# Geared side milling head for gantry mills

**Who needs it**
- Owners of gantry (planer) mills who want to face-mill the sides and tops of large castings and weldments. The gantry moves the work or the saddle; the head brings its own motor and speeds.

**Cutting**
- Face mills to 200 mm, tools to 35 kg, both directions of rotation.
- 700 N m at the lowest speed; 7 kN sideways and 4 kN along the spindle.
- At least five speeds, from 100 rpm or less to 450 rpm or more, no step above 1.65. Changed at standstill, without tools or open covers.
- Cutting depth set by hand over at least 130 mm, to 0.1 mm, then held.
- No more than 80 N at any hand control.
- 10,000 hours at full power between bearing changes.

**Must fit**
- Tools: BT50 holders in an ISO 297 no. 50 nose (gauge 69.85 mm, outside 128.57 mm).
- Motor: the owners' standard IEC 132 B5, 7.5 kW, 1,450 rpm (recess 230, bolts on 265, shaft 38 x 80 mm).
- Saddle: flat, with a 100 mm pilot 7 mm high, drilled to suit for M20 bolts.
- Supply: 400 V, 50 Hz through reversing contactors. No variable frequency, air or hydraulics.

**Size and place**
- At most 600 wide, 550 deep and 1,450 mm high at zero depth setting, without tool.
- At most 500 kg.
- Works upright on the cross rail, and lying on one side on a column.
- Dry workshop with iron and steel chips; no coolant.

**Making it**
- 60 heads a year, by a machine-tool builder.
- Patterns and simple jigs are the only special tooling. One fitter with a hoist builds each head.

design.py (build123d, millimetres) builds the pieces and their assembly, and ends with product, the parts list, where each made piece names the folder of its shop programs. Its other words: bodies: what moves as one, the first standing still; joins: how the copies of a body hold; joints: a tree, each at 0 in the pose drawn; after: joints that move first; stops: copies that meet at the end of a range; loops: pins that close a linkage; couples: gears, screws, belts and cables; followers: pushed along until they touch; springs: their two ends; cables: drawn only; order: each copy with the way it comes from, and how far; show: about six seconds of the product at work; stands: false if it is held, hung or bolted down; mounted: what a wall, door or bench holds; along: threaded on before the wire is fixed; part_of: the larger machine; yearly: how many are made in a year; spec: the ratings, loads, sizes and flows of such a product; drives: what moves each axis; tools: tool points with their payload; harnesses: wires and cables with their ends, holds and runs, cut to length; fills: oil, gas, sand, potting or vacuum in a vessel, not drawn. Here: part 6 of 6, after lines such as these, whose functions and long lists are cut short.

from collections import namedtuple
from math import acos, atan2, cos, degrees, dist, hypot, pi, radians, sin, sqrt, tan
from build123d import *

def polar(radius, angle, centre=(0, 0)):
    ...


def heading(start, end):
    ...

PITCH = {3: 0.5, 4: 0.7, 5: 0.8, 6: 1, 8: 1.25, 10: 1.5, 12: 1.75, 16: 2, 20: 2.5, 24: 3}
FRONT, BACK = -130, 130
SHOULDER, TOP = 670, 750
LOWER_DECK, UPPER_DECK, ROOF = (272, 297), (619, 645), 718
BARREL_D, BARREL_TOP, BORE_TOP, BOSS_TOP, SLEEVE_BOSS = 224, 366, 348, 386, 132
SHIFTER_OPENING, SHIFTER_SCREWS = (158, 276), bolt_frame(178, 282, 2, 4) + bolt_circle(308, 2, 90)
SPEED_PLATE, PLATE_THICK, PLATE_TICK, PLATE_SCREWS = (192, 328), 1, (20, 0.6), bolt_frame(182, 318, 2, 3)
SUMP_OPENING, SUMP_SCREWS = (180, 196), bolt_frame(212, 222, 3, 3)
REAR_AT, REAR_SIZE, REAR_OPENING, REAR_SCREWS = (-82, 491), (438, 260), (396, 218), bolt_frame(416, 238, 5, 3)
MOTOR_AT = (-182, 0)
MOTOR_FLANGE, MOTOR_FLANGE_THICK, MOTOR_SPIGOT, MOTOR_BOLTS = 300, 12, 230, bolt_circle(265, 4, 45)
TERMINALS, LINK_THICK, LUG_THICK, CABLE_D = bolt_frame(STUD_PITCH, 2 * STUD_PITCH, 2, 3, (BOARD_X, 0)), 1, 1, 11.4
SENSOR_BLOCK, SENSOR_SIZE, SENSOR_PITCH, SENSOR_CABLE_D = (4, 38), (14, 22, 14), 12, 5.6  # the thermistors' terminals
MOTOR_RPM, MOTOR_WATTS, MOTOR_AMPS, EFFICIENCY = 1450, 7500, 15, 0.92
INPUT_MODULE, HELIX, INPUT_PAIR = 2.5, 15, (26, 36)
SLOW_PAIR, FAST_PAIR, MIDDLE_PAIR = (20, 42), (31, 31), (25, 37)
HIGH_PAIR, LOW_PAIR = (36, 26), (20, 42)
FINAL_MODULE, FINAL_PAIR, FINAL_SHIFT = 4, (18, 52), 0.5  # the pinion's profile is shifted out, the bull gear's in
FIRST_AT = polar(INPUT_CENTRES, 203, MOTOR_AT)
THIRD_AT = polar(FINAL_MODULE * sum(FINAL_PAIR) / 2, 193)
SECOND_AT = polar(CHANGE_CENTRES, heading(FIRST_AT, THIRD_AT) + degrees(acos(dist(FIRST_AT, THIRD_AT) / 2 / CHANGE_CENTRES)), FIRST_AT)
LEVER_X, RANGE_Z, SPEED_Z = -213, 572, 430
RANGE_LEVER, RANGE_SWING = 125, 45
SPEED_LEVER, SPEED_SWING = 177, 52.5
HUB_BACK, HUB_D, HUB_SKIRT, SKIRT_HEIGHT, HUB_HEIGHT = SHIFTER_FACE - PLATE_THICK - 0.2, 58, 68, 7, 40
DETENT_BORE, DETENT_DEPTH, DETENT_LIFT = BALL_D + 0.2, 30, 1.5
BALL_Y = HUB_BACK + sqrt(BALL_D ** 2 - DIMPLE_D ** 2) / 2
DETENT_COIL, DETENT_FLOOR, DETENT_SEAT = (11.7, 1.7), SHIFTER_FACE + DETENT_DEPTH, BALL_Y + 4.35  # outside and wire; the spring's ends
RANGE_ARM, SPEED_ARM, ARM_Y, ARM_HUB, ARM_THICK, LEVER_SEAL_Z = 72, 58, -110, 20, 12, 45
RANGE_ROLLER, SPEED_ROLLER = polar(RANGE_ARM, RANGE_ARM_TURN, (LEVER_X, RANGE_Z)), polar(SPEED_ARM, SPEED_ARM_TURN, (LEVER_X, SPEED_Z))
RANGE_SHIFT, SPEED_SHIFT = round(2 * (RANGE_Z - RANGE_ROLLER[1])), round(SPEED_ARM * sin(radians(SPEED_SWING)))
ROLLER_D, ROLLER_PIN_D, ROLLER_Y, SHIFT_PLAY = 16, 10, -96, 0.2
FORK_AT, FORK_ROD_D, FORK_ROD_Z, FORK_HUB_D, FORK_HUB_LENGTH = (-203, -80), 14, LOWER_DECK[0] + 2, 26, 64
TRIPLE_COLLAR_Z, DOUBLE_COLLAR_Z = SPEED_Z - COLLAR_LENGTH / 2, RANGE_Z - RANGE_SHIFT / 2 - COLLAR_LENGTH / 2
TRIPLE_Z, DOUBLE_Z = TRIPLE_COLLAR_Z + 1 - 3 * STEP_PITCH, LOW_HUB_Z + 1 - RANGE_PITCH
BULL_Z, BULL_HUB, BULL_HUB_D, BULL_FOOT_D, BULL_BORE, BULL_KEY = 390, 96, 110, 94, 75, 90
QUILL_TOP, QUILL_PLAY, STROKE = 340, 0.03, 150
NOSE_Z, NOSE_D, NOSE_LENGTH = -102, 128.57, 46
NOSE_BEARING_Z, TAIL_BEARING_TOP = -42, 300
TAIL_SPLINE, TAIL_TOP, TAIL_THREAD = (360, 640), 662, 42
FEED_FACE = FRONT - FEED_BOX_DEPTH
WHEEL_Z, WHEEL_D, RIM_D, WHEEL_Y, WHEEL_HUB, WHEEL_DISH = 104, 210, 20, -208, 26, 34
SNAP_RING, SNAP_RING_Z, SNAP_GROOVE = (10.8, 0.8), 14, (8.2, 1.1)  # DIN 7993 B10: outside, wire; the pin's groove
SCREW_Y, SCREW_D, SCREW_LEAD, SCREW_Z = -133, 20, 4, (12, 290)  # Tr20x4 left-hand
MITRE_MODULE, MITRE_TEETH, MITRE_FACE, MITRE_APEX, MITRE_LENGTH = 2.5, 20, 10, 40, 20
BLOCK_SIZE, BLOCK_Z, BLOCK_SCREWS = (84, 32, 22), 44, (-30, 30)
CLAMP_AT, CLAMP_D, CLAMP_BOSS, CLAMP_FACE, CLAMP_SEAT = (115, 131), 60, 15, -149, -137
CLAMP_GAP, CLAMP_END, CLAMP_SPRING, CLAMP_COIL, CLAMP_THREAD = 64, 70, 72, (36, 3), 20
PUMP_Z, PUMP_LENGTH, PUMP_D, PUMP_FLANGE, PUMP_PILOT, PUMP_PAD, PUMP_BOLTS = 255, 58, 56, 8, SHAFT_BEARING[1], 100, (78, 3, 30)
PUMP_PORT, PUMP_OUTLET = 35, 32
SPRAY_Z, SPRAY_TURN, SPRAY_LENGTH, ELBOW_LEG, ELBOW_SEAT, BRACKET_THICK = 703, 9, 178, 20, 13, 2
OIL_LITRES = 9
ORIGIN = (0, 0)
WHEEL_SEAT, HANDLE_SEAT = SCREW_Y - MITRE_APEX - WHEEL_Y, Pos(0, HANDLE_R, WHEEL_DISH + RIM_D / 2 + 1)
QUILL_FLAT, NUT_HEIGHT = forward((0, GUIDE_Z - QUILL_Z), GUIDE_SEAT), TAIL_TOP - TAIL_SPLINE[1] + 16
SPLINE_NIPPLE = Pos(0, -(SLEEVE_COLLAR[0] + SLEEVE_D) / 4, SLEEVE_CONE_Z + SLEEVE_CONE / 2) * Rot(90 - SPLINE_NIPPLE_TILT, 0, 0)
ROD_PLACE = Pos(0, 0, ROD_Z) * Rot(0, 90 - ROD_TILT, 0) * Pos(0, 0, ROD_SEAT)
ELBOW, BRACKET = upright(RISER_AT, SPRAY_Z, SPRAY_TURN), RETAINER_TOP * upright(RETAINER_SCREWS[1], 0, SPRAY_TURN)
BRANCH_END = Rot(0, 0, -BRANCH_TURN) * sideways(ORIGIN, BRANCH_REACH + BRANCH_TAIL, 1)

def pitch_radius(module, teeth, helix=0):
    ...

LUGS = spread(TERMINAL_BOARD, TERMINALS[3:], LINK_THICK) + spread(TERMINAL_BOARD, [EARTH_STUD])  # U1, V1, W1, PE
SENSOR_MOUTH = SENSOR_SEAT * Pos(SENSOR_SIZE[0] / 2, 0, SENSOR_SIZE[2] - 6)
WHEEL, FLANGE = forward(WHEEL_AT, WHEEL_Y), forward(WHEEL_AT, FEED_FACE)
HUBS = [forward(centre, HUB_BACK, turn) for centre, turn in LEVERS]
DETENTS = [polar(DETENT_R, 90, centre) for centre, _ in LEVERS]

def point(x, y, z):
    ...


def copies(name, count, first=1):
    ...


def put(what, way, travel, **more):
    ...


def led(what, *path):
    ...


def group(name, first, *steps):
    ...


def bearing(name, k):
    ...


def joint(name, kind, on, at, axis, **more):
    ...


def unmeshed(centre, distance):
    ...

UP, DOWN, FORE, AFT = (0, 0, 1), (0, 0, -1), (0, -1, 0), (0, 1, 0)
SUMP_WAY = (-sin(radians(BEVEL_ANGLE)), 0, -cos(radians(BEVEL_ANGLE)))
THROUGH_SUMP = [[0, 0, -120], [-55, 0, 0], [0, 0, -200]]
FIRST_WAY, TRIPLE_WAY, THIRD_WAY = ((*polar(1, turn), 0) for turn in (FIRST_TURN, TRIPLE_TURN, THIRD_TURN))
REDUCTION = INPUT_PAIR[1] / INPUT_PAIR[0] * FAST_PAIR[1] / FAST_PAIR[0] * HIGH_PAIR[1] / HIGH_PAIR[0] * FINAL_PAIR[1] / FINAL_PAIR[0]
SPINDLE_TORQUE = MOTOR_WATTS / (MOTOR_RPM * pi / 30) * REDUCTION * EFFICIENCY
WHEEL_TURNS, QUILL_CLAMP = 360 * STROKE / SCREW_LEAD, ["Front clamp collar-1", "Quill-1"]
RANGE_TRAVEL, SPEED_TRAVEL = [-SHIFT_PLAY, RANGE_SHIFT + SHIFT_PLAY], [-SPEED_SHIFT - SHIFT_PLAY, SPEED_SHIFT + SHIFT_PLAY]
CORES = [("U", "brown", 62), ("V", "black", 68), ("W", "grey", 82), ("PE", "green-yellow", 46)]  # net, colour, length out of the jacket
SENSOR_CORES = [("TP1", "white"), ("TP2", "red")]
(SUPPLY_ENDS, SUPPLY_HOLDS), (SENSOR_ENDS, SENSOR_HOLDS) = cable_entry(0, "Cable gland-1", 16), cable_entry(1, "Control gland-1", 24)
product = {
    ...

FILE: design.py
    "joints": [
        joint("quill", "slide", "frame", (0, 0, 0), DOWN, range=[0, STROKE], holds_by=QUILL_CLAMP),
        joint("spindle", "hinge", "quill", (0, 0, NOSE_BEARING_Z), DOWN),
        joint("drawbar", "hinge", "spindle", (0, 0, TAIL_SPLINE[1] + NUT_HEIGHT - 3), DOWN),
        joint("drive sleeve", "hinge", "frame", (0, 0, BULL_Z), DOWN),
        joint("third shaft", "hinge", "frame", (*THIRD_AT, BOSS_TOP), DOWN),
        joint("second shaft", "hinge", "frame", (*SECOND_AT, LOWER_DECK[1]), DOWN),
        joint("first shaft", "hinge", "frame", (*FIRST_AT, LOWER_DECK[1]), DOWN),
        joint("input shaft", "hinge", "frame", (*MOTOR_AT, TOP + MOTOR_FLANGE_THICK), DOWN),
        joint("double cluster", "slide", "third shaft", (*THIRD_AT, DOUBLE_Z), UP, range=RANGE_TRAVEL),
        joint("triple cluster", "slide", "first shaft", (*FIRST_AT, TRIPLE_Z), UP, range=SPEED_TRAVEL),
        joint("handwheel", "hinge", "frame", (0, FEED_FACE, WHEEL_Z), AFT, range=[0, WHEEL_TURNS], after={"clamp": 180}, holds_by=QUILL_CLAMP),
        joint("wheel handle", "hinge", "handwheel", (WHEEL * HANDLE_SEAT * Pos(0, 0, SNAP_RING_Z)).position, FORE),
        joint("feed screw", "hinge", "frame", (0, SCREW_Y, BLOCK_Z), DOWN),
        joint("clamp", "screw", "frame", (CLAMP_AT[0], CLAMP_SEAT, CLAMP_AT[1]), FORE, range=[0, 180], pitch=PITCH[CLAMP_THREAD]),  # its working turn; it can be screwed right out
        joint("clamp collar", "slide", "frame", (CLAMP_AT[0], FRONT, CLAMP_AT[1]), FORE, range=[0, 1.5]),
        joint("range lever", "hinge", "frame", (LEVER_X, HUB_BACK, RANGE_Z), FORE, range=[0, RANGE_SWING], holds_by=["Detent ball-1", "Range hub-1"]),
        joint("speed lever", "hinge", "frame", (LEVER_X, HUB_BACK, SPEED_Z), FORE, range=[-SPEED_SWING, SPEED_SWING], holds_by=["Detent ball-2", "Speed hub-1"]),
        joint("range fork", "slide", "frame", (*FORK_AT, DOUBLE_COLLAR_Z), UP, range=RANGE_TRAVEL),
        joint("speed fork", "slide", "frame", (*FORK_AT, TRIPLE_COLLAR_Z), UP, range=SPEED_TRAVEL),
        *[joint(f"{name} detent", "slide", "frame", (x, BALL_Y, z), AFT, range=[sunk, DETENT_LIFT]) for name, sunk, (x, z) in zip(("range", "speed"), (-DETENT_LIFT, 0), DETENTS)],
    ],
    "stops": [
        *[{"joint": "quill", "at": at, "between": ["Guide key-1", "Housing-1"]} for at in (0, STROKE)],
        *[{"joint": "range lever", "at": at, "between": ["Range hub-1", "Stop pin-1"]} for at in (0, RANGE_SWING)],
        *[{"joint": "speed lever", "at": at, "between": ["Speed hub-1", "Stop pin-2"]} for at in (-SPEED_SWING, SPEED_SWING)],
    ],
    # The two change pairs are those of the top speed; a shifted cluster leaves its pair and takes up another ratio
    "couples": [
        {"follows": "drive sleeve", "drive": "spindle", "ratio": 1, "between": ["Drive sleeve-1", "Spindle-1"]},
        {"follows": "third shaft", "drive": "drive sleeve", "ratio": -FINAL_PAIR[1] / FINAL_PAIR[0], "between": ["Final pinion-1", "Bull gear-1"]},
        {"follows": "second shaft", "drive": "third shaft", "ratio": -HIGH_PAIR[1] / HIGH_PAIR[0], "between": ["High range gear-1", "Double hub-1"]},
        {"follows": "first shaft", "drive": "second shaft", "ratio": -FAST_PAIR[1] / FAST_PAIR[0], "between": ["Triple fast gear-1", "Fast gear-1"]},
        {"follows": "input shaft", "drive": "first shaft", "ratio": -INPUT_PAIR[1] / INPUT_PAIR[0], "between": ["Input shaft-1", "Helical gear-1"]},
        {"follows": "feed screw", "drive": "handwheel", "ratio": 1, "between": ["Mitre gear-1", "Mitre gear-2"]},
        {"follows": "quill", "drive": "feed screw", "ratio": SCREW_LEAD / 360, "left": True, "between": ["Feed nut-1", "Feed screw-1"]},
        {"follows": "double cluster", "drive": "range fork", "ratio": 1, "between": ["Double low gear-1", "Range fork-1"]},
        {"follows": "triple cluster", "drive": "speed fork", "ratio": 1, "between": ["Shift collar-1", "Speed fork-1"]},
    ],
    "loops": [{"between": [f"{name} fork", f"{name} lever"], "type": "slot", "at": point(x, (ARM_Y + ROLLER_Y) / 2, z), "axis": list(FORE), "along": [1, 0, 0]}
              for name, (x, z) in (("range", RANGE_ROLLER), ("speed", SPEED_ROLLER))],
    "followers": [
        {"joint": "clamp collar", "between": ["Front clamp collar-1", "Clamp screw-1"], "toward": 1},
        {"joint": "range detent", "between": ["Detent ball-1", "Range hub-1"], "toward": -1},
        {"joint": "speed detent", "between": ["Detent ball-2", "Speed hub-1"], "toward": -1},
    ],
    "springs": [{"copy": f"Detent spring-{k}", "from": ["frame", point(x, DETENT_FLOOR, z)], "to": [f"{name} detent", point(x, DETENT_SEAT, z)]}
                for k, name, (x, z) in zip((1, 2), ("range", "speed"), DETENTS)]
               + [{"copy": "Clamp spring-1", "from": ["frame", point(CLAMP_AT[0], CLAMP_SPRING / 2, CLAMP_AT[1])],
                   "to": ["clamp collar", point(CLAMP_AT[0], -CLAMP_SPRING / 2, CLAMP_AT[1])]}],
    # Rated at the top speed; at the lowest the spindle gives 800 N m
    "drives": [{"joint": "spindle", "by": ["Motor case-1", "Motor shaft-1"], "rated": round(SPINDLE_TORQUE), "peak": round(2.2 * SPINDLE_TORQUE),
                "speed": round(6 * MOTOR_RPM / REDUCTION), "brake": False}],
    "tools": [{"on": "Spindle-1", "at": point(0, 0, NOSE_Z), "payload_kg": 40}],
    # Supply: 3 x 400 V, 50 Hz, 15 A and earth from the gantry's cabinet, which holds the isolator, overload relay, reversing contactors and stop circuit.
    # It has one load, the motor, linked in delta. The gantry's 4 x 4 cable comes in at the lower gland.
    # The winding's three thermistors lie in series on a 2 x 0.75 cable at the upper gland; the cabinet's tripping relay feeds them 2.5 V and drops the contactors.
    "harnesses": [{
        "name": "Motor supply", "after": "@motor",
        "ends": {**SUPPLY_ENDS,
                 **{net: {"on": f"Terminal nut-{k}", "by": "ring M5", "at": point(*lug.position), "out": [1, 0, 0], "row": list(FORE)}
                    for k, ((net, _, _), lug) in enumerate(zip(CORES, LUGS), 4)}},
        "holds": SUPPLY_HOLDS,
        "runs": [["gantry", 14, "gland", 18, "jacket"], *[["jacket", length, net] for net, _, length in CORES]],
        "cables": [{"kind": "4x4 cable", "d": CABLE_D, "from": "gantry", "to": "jacket",
                    "cores": [[net, str(k), str(k), colour, 0 if net == "PE" else MOTOR_AMPS] for k, (net, colour, _) in enumerate(CORES, 1)]}],
        "wires": [[net, f"jacket.{k}", f"{net}.1", f"4 mm2 {colour} 600 V", 0 if net == "PE" else MOTOR_AMPS] for k, (net, colour, _) in enumerate(CORES, 1)],
    }, {
        "name": "Motor thermistors", "after": "@motor",
        "ends": {**SENSOR_ENDS, "block": {"on": "Sensor block-1", "by": "ferrule", "at": point(*SENSOR_MOUTH.position), "out": [1, 0, 0], "row": list(UP), "pitch": SENSOR_PITCH}},
        "holds": SENSOR_HOLDS,
        "runs": [["gantry", 14, "gland", 26, "jacket"], ["jacket", 38, "block"]],
        "cables": [{"kind": "2x0.75 cable", "d": SENSOR_CABLE_D, "from": "gantry", "to": "jacket",
                    "cores": [[net, str(k), str(k), colour, 0.005] for k, (net, colour) in enumerate(SENSOR_CORES, 1)]}],
        "wires": [[net, f"jacket.{k}", f"block.{k}", f"0.75 mm2 {colour} 600 V", 0.005] for k, (net, colour) in enumerate(SENSOR_CORES, 1)],
    }],
    "fills": [{"in": "Housing-1", "of": "mineral oil", "litres": OIL_LITRES}],
    "order": [
        {"put": ["Housing-1"]},
        # Drive sleeve: it is lowered through the warmed bull gear; its lower bearing and seal go in, and come out, through the quill's bore
        put("Bull gear-1", AFT, 260),
        group("sleeve", "Drive sleeve-1", put("Bull key-1", (1, 0, 0), 20), put(bearing("Sleeve", 1), UP, 50), put("Sleeve circlip-2", UP, 30)), put("@sleeve", UP, 340),
        put("Sleeve spacer-1", DOWN, 400), put(bearing("Bull", 1), DOWN, 400), put("Sleeve circlip-1", DOWN, 400), put("Sleeve seal-1", DOWN, 400),
        put("Grease nipple-3", Plane(SPLINE_NIPPLE).z_dir, 160),
        group("sleeve cap", "Sleeve cap-1", put("Cap seal-1", DOWN, 30), put("Spigot seal-1", DOWN, 20)), put("@sleeve cap", UP, 40), put(copies("Sleeve cap screw", 4), UP, 40),
        # Gear shafts: each takes one bearing on the bench and is passed through its gears; no bearing is pressed through its balls
        led("Slow gear-1", (0, 0, 2), (-32, -8, 0), (0, 0, 135), (32, 0, 0), (0, 200, 0)),
        led("Fast gear-1", (0, 0, 60), (0, 200, 0)), put("Middle gear-1", AFT, 200), put("High range gear-1", AFT, 200),
        group("second", "Second shaft-1", put(copies("Gear key", 2), (1, 0, 0), 20), put(bearing("Upper", 1), UP, 40), put("Upper circlip-1", UP, 20)), put("@second", UP, 490),
        *[{"put": part, "path": THROUGH_SUMP} for part in (["Lower spacer-1"], bearing("Shaft", 2), ["End washer-1"], ["End screw-1"])],
        group("triple", "Triple hub-1", put("Triple key-1", TRIPLE_WAY, 20), put("Triple key-2", [-v for v in TRIPLE_WAY], 20), put("Triple fast gear-1", UP, 90),
              put("Triple middle gear-1", UP, 70), put("Shift collar-1", UP, 50), put("Collar circlip-1", UP, 20)),
        led("@triple", unmeshed(FIRST_AT, 12), (0, -22, 0), (0, 0, 40), (66, 0, 0), (0, -160, 0)),
        group("first", "First shaft-1", put(bearing("Shaft", 1), DOWN, 40), put("Foot circlip-1", DOWN, 20)), put("@first", DOWN, 690), put(bearing("Helical", 1), UP, 140),
        put("Pinion bearing outer-1", UP, 400), led("Final pinion-1", (*polar(12, heading(ORIGIN, THIRD_AT) + 20), 0), (0, -180, 0)),
        group("double", "Double hub-1", put("Double key-1", THIRD_WAY, 20), put("Double key-2", [-v for v in THIRD_WAY], 20), put("Double low gear-1", UP, 70),
              put("Range circlip-1", UP, 20)),
        led("@double", unmeshed(THIRD_AT, 10), (0, -7, 0), (-40, -16, 0), (0, -170, 0)),
        group("third", "Third shaft-1", put("Pinion bearing inner-1", DOWN, 30), put("End washer-2", DOWN, 20), put("End screw-2", DOWN, 40),
              put(bearing("Upper", 2), UP, 40), put("Upper circlip-2", UP, 20)),
        put("@third", UP, 420), put("Pinion circlip-1", FORE, 160),
        led("Speed fork-1", (*polar(36, heading(FIRST_AT, FORK_AT)), 0), (10, 0, 0), (0, -140, 0)),
        led("Range fork-1", (*polar(36, heading(THIRD_AT, FORK_AT)), 0), (0, -140, 0)), put("Fork rod-1", UP, 480),
        put("Bearing retainer-1", UP, 120), put("Helical spacer-1", UP, 120), put("Helical key-1", FIRST_WAY, 20),
        led("Helical gear-1", (0, 0, 42.5), (60, 25, 0), (0, 0, 80)), put("Helical circlip-1", UP, 90),
        led("Pipe bracket-1", (0, 0, 2), (20, 10, 0), (0, 0, 120)), put(copies("Retainer screw", 2), UP, 140),
        # Oil circuit
        group("pump", ["Pump body-1", "Pump shaft-1"], put("Strainer-1", DOWN, 30), put("Pipe union-1", AFT, 30), put("Riser pipe-1", AFT, 30)),
        put("@pump", DOWN, 700), put(copies("Pump screw", 3), DOWN, 280),
        group("tee", "Pipe tee-1", put("Upper pipe-1", UP, 20)), led("@tee", (0, 0, 7.5), (11.2, 0, 0), (0, 0, -81), (0, 11, 0), (0, 0, -20), (0, 70, 0)),
        led("Pipe elbow-1", (0, 0, 7.5), (50, 0, 0), (0, -50, 0), (0, 0, 70)), put("Spray pipe-1", (*polar(1, SPRAY_TURN - 90), 0), 220),
        group("branch", "Branch pipe-1", put("Pipe plug-1", Plane(BRANCH_END).z_dir, 20), put("Pipe hanger-1", (-1, 0, 0), 140)),
        led("@branch", (8, 0, 0), (0, 0, -30), (0, 130, 0)), put("Hanger screw-1", UP, 150), led("Hanger nut-1", (0, 0, -25), (0, 110, 0)),
        # Top cover
        group("top cover", "Top cover-1", put("Input seal-1", UP, 30), put("Cover seal-1", UP, 20)), put("@top cover", UP, 60),
        put(copies("Sealing washer", 6), UP, 40), put(copies("Top cover screw", 6), UP, 40),
        # Clamp, spindle and quill
        group("clamp", "Front clamp collar-1", put("Clamp screw-1", FORE, 230), put("Clamp circlip-1", AFT, 110)),
        put("Rear clamp collar-1", FORE, 240), put("Clamp spring-1", FORE, 190), put("@clamp", FORE, 230),
        group("quill body", "Quill-1", put("Nose bearing cup-1", DOWN, 60), put("Grease baffle-1", UP, 90), put("Tail bearing cup-1", UP, 90),
              put(copies("Grease nipple", 2), DOWN, 20)),
        group("quill", "Spindle-1", put("Slinger-1", UP, 740), put("Nose bearing cone-1", UP, 720), put("@quill body", UP, 730), put("Tail bearing cone-1", UP, 410),
              put("Tail cover-1", UP, 380), put("Spindle lock nut-1", UP, 380), put("Nose cap-1", DOWN, 90), put(copies("Nose cap screw", 6), DOWN, 60),
              put(copies("Drive key", 2), DOWN, 30), put(copies("Drive key screw", 2), DOWN, 50)),
        group("wiper", "Wiper ring-1", put("Quill wiper-1", UP, 20)), put("@wiper", DOWN, 30), put(copies("Wiper screw", 4), DOWN, 30),
        put("@quill", DOWN, 690), put("Guide key-1", FORE, 60), put(copies("Guide key screw", 2), FORE, 70),
        put("Drawbar-1", UP, 760), put("Drawbar nut-1", UP, 80), put("Drawbar cap-1", UP, 40),
        # Quill feed
        group("feed screw", "Feed screw-1", put("Feed key-1", (*polar(1, 180 / MITRE_TEETH), 0), 20), put("Mitre gear-1", DOWN, 90),
              put(["Thrust shaft washer-1", "Thrust housing washer-1"], DOWN, 70), put("Screw block-1", DOWN, 60),
              put(["Thrust shaft washer-2", "Thrust housing washer-2"], DOWN, 40), put("Feed lock nut-1", DOWN, 30), put("Feed lock nut-2", DOWN, 30),
              put("Feed nut-1", UP, 60)),
        group("oiler", "Oiler socket-1", put("Feed pipe-1", UP, 20), put("Oiler-2", FORE, 20)),
        group("feed box", "Feed box-1", put("@oiler", AFT, 50), put("@feed screw", AFT, 60), put(copies("Block screw", 2), AFT, 60)),
        put(copies("Feed box dowel", 2), FORE, 20), put("@feed box", FORE, 70), put(copies("Feed box screw", 6), FORE, 70),
        group("wheel flange", "Wheel flange-1", put("Wheel bush-1", AFT, 40)),
        group("wheel shaft", "Wheel shaft-1", put("Feed key-2", (1, 0, 0), 20), put("Mitre gear-2", FORE, 110), put("@wheel flange", FORE, 100)),

        put("@wheel shaft", FORE, 40), put(copies("Flange screw", 3), FORE, 30), put("Dial-1", FORE, 80), put("Dial screw-1", DOWN, 30),
        put("Feed key-3", (1, 0, 0), 20), put("Handwheel-1", FORE, 60), put("Wheel washer-1", FORE, 30), put("Wheel nut-1", FORE, 30),
        group("handle", "Handle pin-1", put("Snap ring-1", FORE, 60), put("Wheel handle-1", FORE, 70)), put("@handle", FORE, 30),
        # Shifters
        *[group(f"{name.lower()} arm", f"{name} arm-1", put(f"Lever shaft-{k}", FORE, 30), put(f"Arm pin-{k}", Plane(hub).y_dir, 45), put(f"Roller pin-{k}", FORE, 40),
                put(f"Shift roller-{k}", AFT, 20), put(f"Lever seal-{k}", FORE, 40)) for k, name, hub in zip((1, 2), ("Range", "Speed"), HUBS)],
        group("shifter", "Shifter cover-1", put("Shifter gasket-1", AFT, 40), put(copies("Stop pin", 2), FORE, 20), put("@range arm", AFT, 80), put("@speed arm", AFT, 80)),
        led("@shifter", (0, -2, 0), (36, 0, 0), (0, -110, 0)), put(copies("Shifter dowel", 2), FORE, 40),
        put(copies("Shifter screw", len(SHIFTER_SCREWS)), FORE, 40), put("Speed plate-1", FORE, 40),
        put(copies("Plate screw", len(PLATE_SCREWS)), FORE, 20), put(copies("Detent spring", 2), FORE, 40), put(copies("Detent ball", 2), FORE, 20),
        *[step for k, name, hub in zip((1, 2), ("Range", "Speed"), HUBS)
          for step in (put(f"{name} hub-1", FORE, 30), put(f"Hub pin-{k}", Plane(hub).y_dir, 62), put(f"Lever rod-{k}", Plane(hub * ROD_PLACE).z_dir, 30),
                       put(f"Grip-{k}", Plane(hub * ROD_PLACE).z_dir, 30))],
        # Covers, windows, plugs and labels
        put("Rear gasket-1", AFT, 30), put("Rear cover-1", AFT, 30), put(copies("Rear screw", len(REAR_SCREWS)), AFT, 30),
        put("Sump gasket-1", SUMP_WAY, 30), put("Sump cover-1", SUMP_WAY, 30), put(copies("Sump screw", len(SUMP_SCREWS)), SUMP_WAY, 30),
        put("Inspection gasket-1", FORE, 30), put("Inspection cover-1", FORE, 30), put(copies("Inspection screw", 4), FORE, 30),
        put(["Flow window ring-1", "Flow window pane-1"], FORE, 30), put(["Level window ring-1", "Level window pane-1"], FORE, 30),
        put("Drain plug-1", DOWN, 30), put("Filler plug-1", (-1, 0, 0), 30), put("Oiler-1", (1, 0, 0), 20),
        put(["Name label-1", "Origin label-1", "Glove label-1", "Caution label-1"], FORE, 20),
        # Motor: it takes the input shaft on the bench, and the pinion is lowered through the seal into mesh
        group("motor", ["Motor case-1", "Motor shaft-1"], put("Motor key-1", (1, 0, 0), 20), put("Eye bolt-1", (-1, 0, 0), 30),
              put(["Cable gland-1", "Control gland-1"], (1, 0, 0), 30), put("Earth screw-1", FORE, 20), put(copies("Terminal link", 3), FORE, 50),
              put(["Sensor block-1", *copies("Sensor terminal", 2)], FORE, 50), put("Sensor block screw-1", FORE, 60),
              put("Input shaft-1", DOWN, 90), put("Input washer-1", DOWN, 30), put("Input screw-1", DOWN, 50), put(["Sealing cap-1", "Cap core-1"], DOWN, 20)),
        put("@motor", UP, 110, lead=2 * pi * pitch_radius(INPUT_MODULE, INPUT_PAIR[0], HELIX) / tan(radians(HELIX)), at=point(*MOTOR_AT, TOP)),
        *[led(f"Motor {piece}-{k}", (0, 0, 32), (0, y, 0)) for piece in ("washer", "bolt") for k, (_, y) in enumerate(MOTOR_BOLTS, 1)],
        put(copies("Terminal nut", 7), FORE, 50), put("Terminal lid-1", FORE, 30), put(copies("Lid screw", 4), FORE, 30),
    ],
    "show": [  # The gears are shifted only while the spindle stands.
        {"move": {"range lever": RANGE_SWING, "speed lever": SPEED_SWING}, "seconds": 0.6},
        {"move": {"clamp": 180}, "seconds": 0.3},
        {"move": {"handwheel": 20 * 360}, "seconds": 2.2},
        {"move": {"clamp": 0}, "seconds": 0.3},
        {"move": {"range lever": 0, "speed lever": 0}, "seconds": 0.6},
        {"move": {"spindle": 1080}, "seconds": 2.2, "steady": True},
    ],
    "spec": {
        "grams": 450000,
        "size": [527, 496, 1283], "volts": 400, "watts": MOTOR_WATTS,
        "work": [{"drive": "handwheel", "by": "hand", "out": "quill", "travel": STROKE, "newtons": 2000},  # lifts quill and cutter
                 {"drive": "range lever", "by": "hand", "out": "double cluster", "travel": RANGE_SHIFT},
                 {"drive": "speed lever", "by": "hand", "out": "triple cluster", "travel": 2 * SPEED_SHIFT}],
        "loads": [{"on": "Spindle-1", "newtons": 8000, "way": [1, 0, 0], "at": point(0, 0, NOSE_Z)},
                  {"on": "Spindle-1", "newtons": 5000, "way": list(UP), "at": point(0, 0, NOSE_Z)}, {"joint": "spindle", "newton_metres": 800}],
        "flows": [{"of": "oil", "bar": 1, "in": point(FIRST_AT[0], FIRST_AT[1] + PUMP_OUTLET, PUMP_Z - PUMP_PORT),
                   "out": point(*(ELBOW * Pos(0, 3 - ELBOW_SEAT - SPRAY_LENGTH)).position), "bore": 4}],  # with cold oil; 0.3 bar when warm
        "mates": [["Spindle-1", "BT50 spindle"], ["Housing-1", "IEC 132 B5 input"]],  # the drawbar screws into the holder's M24 stud thread
    },
}
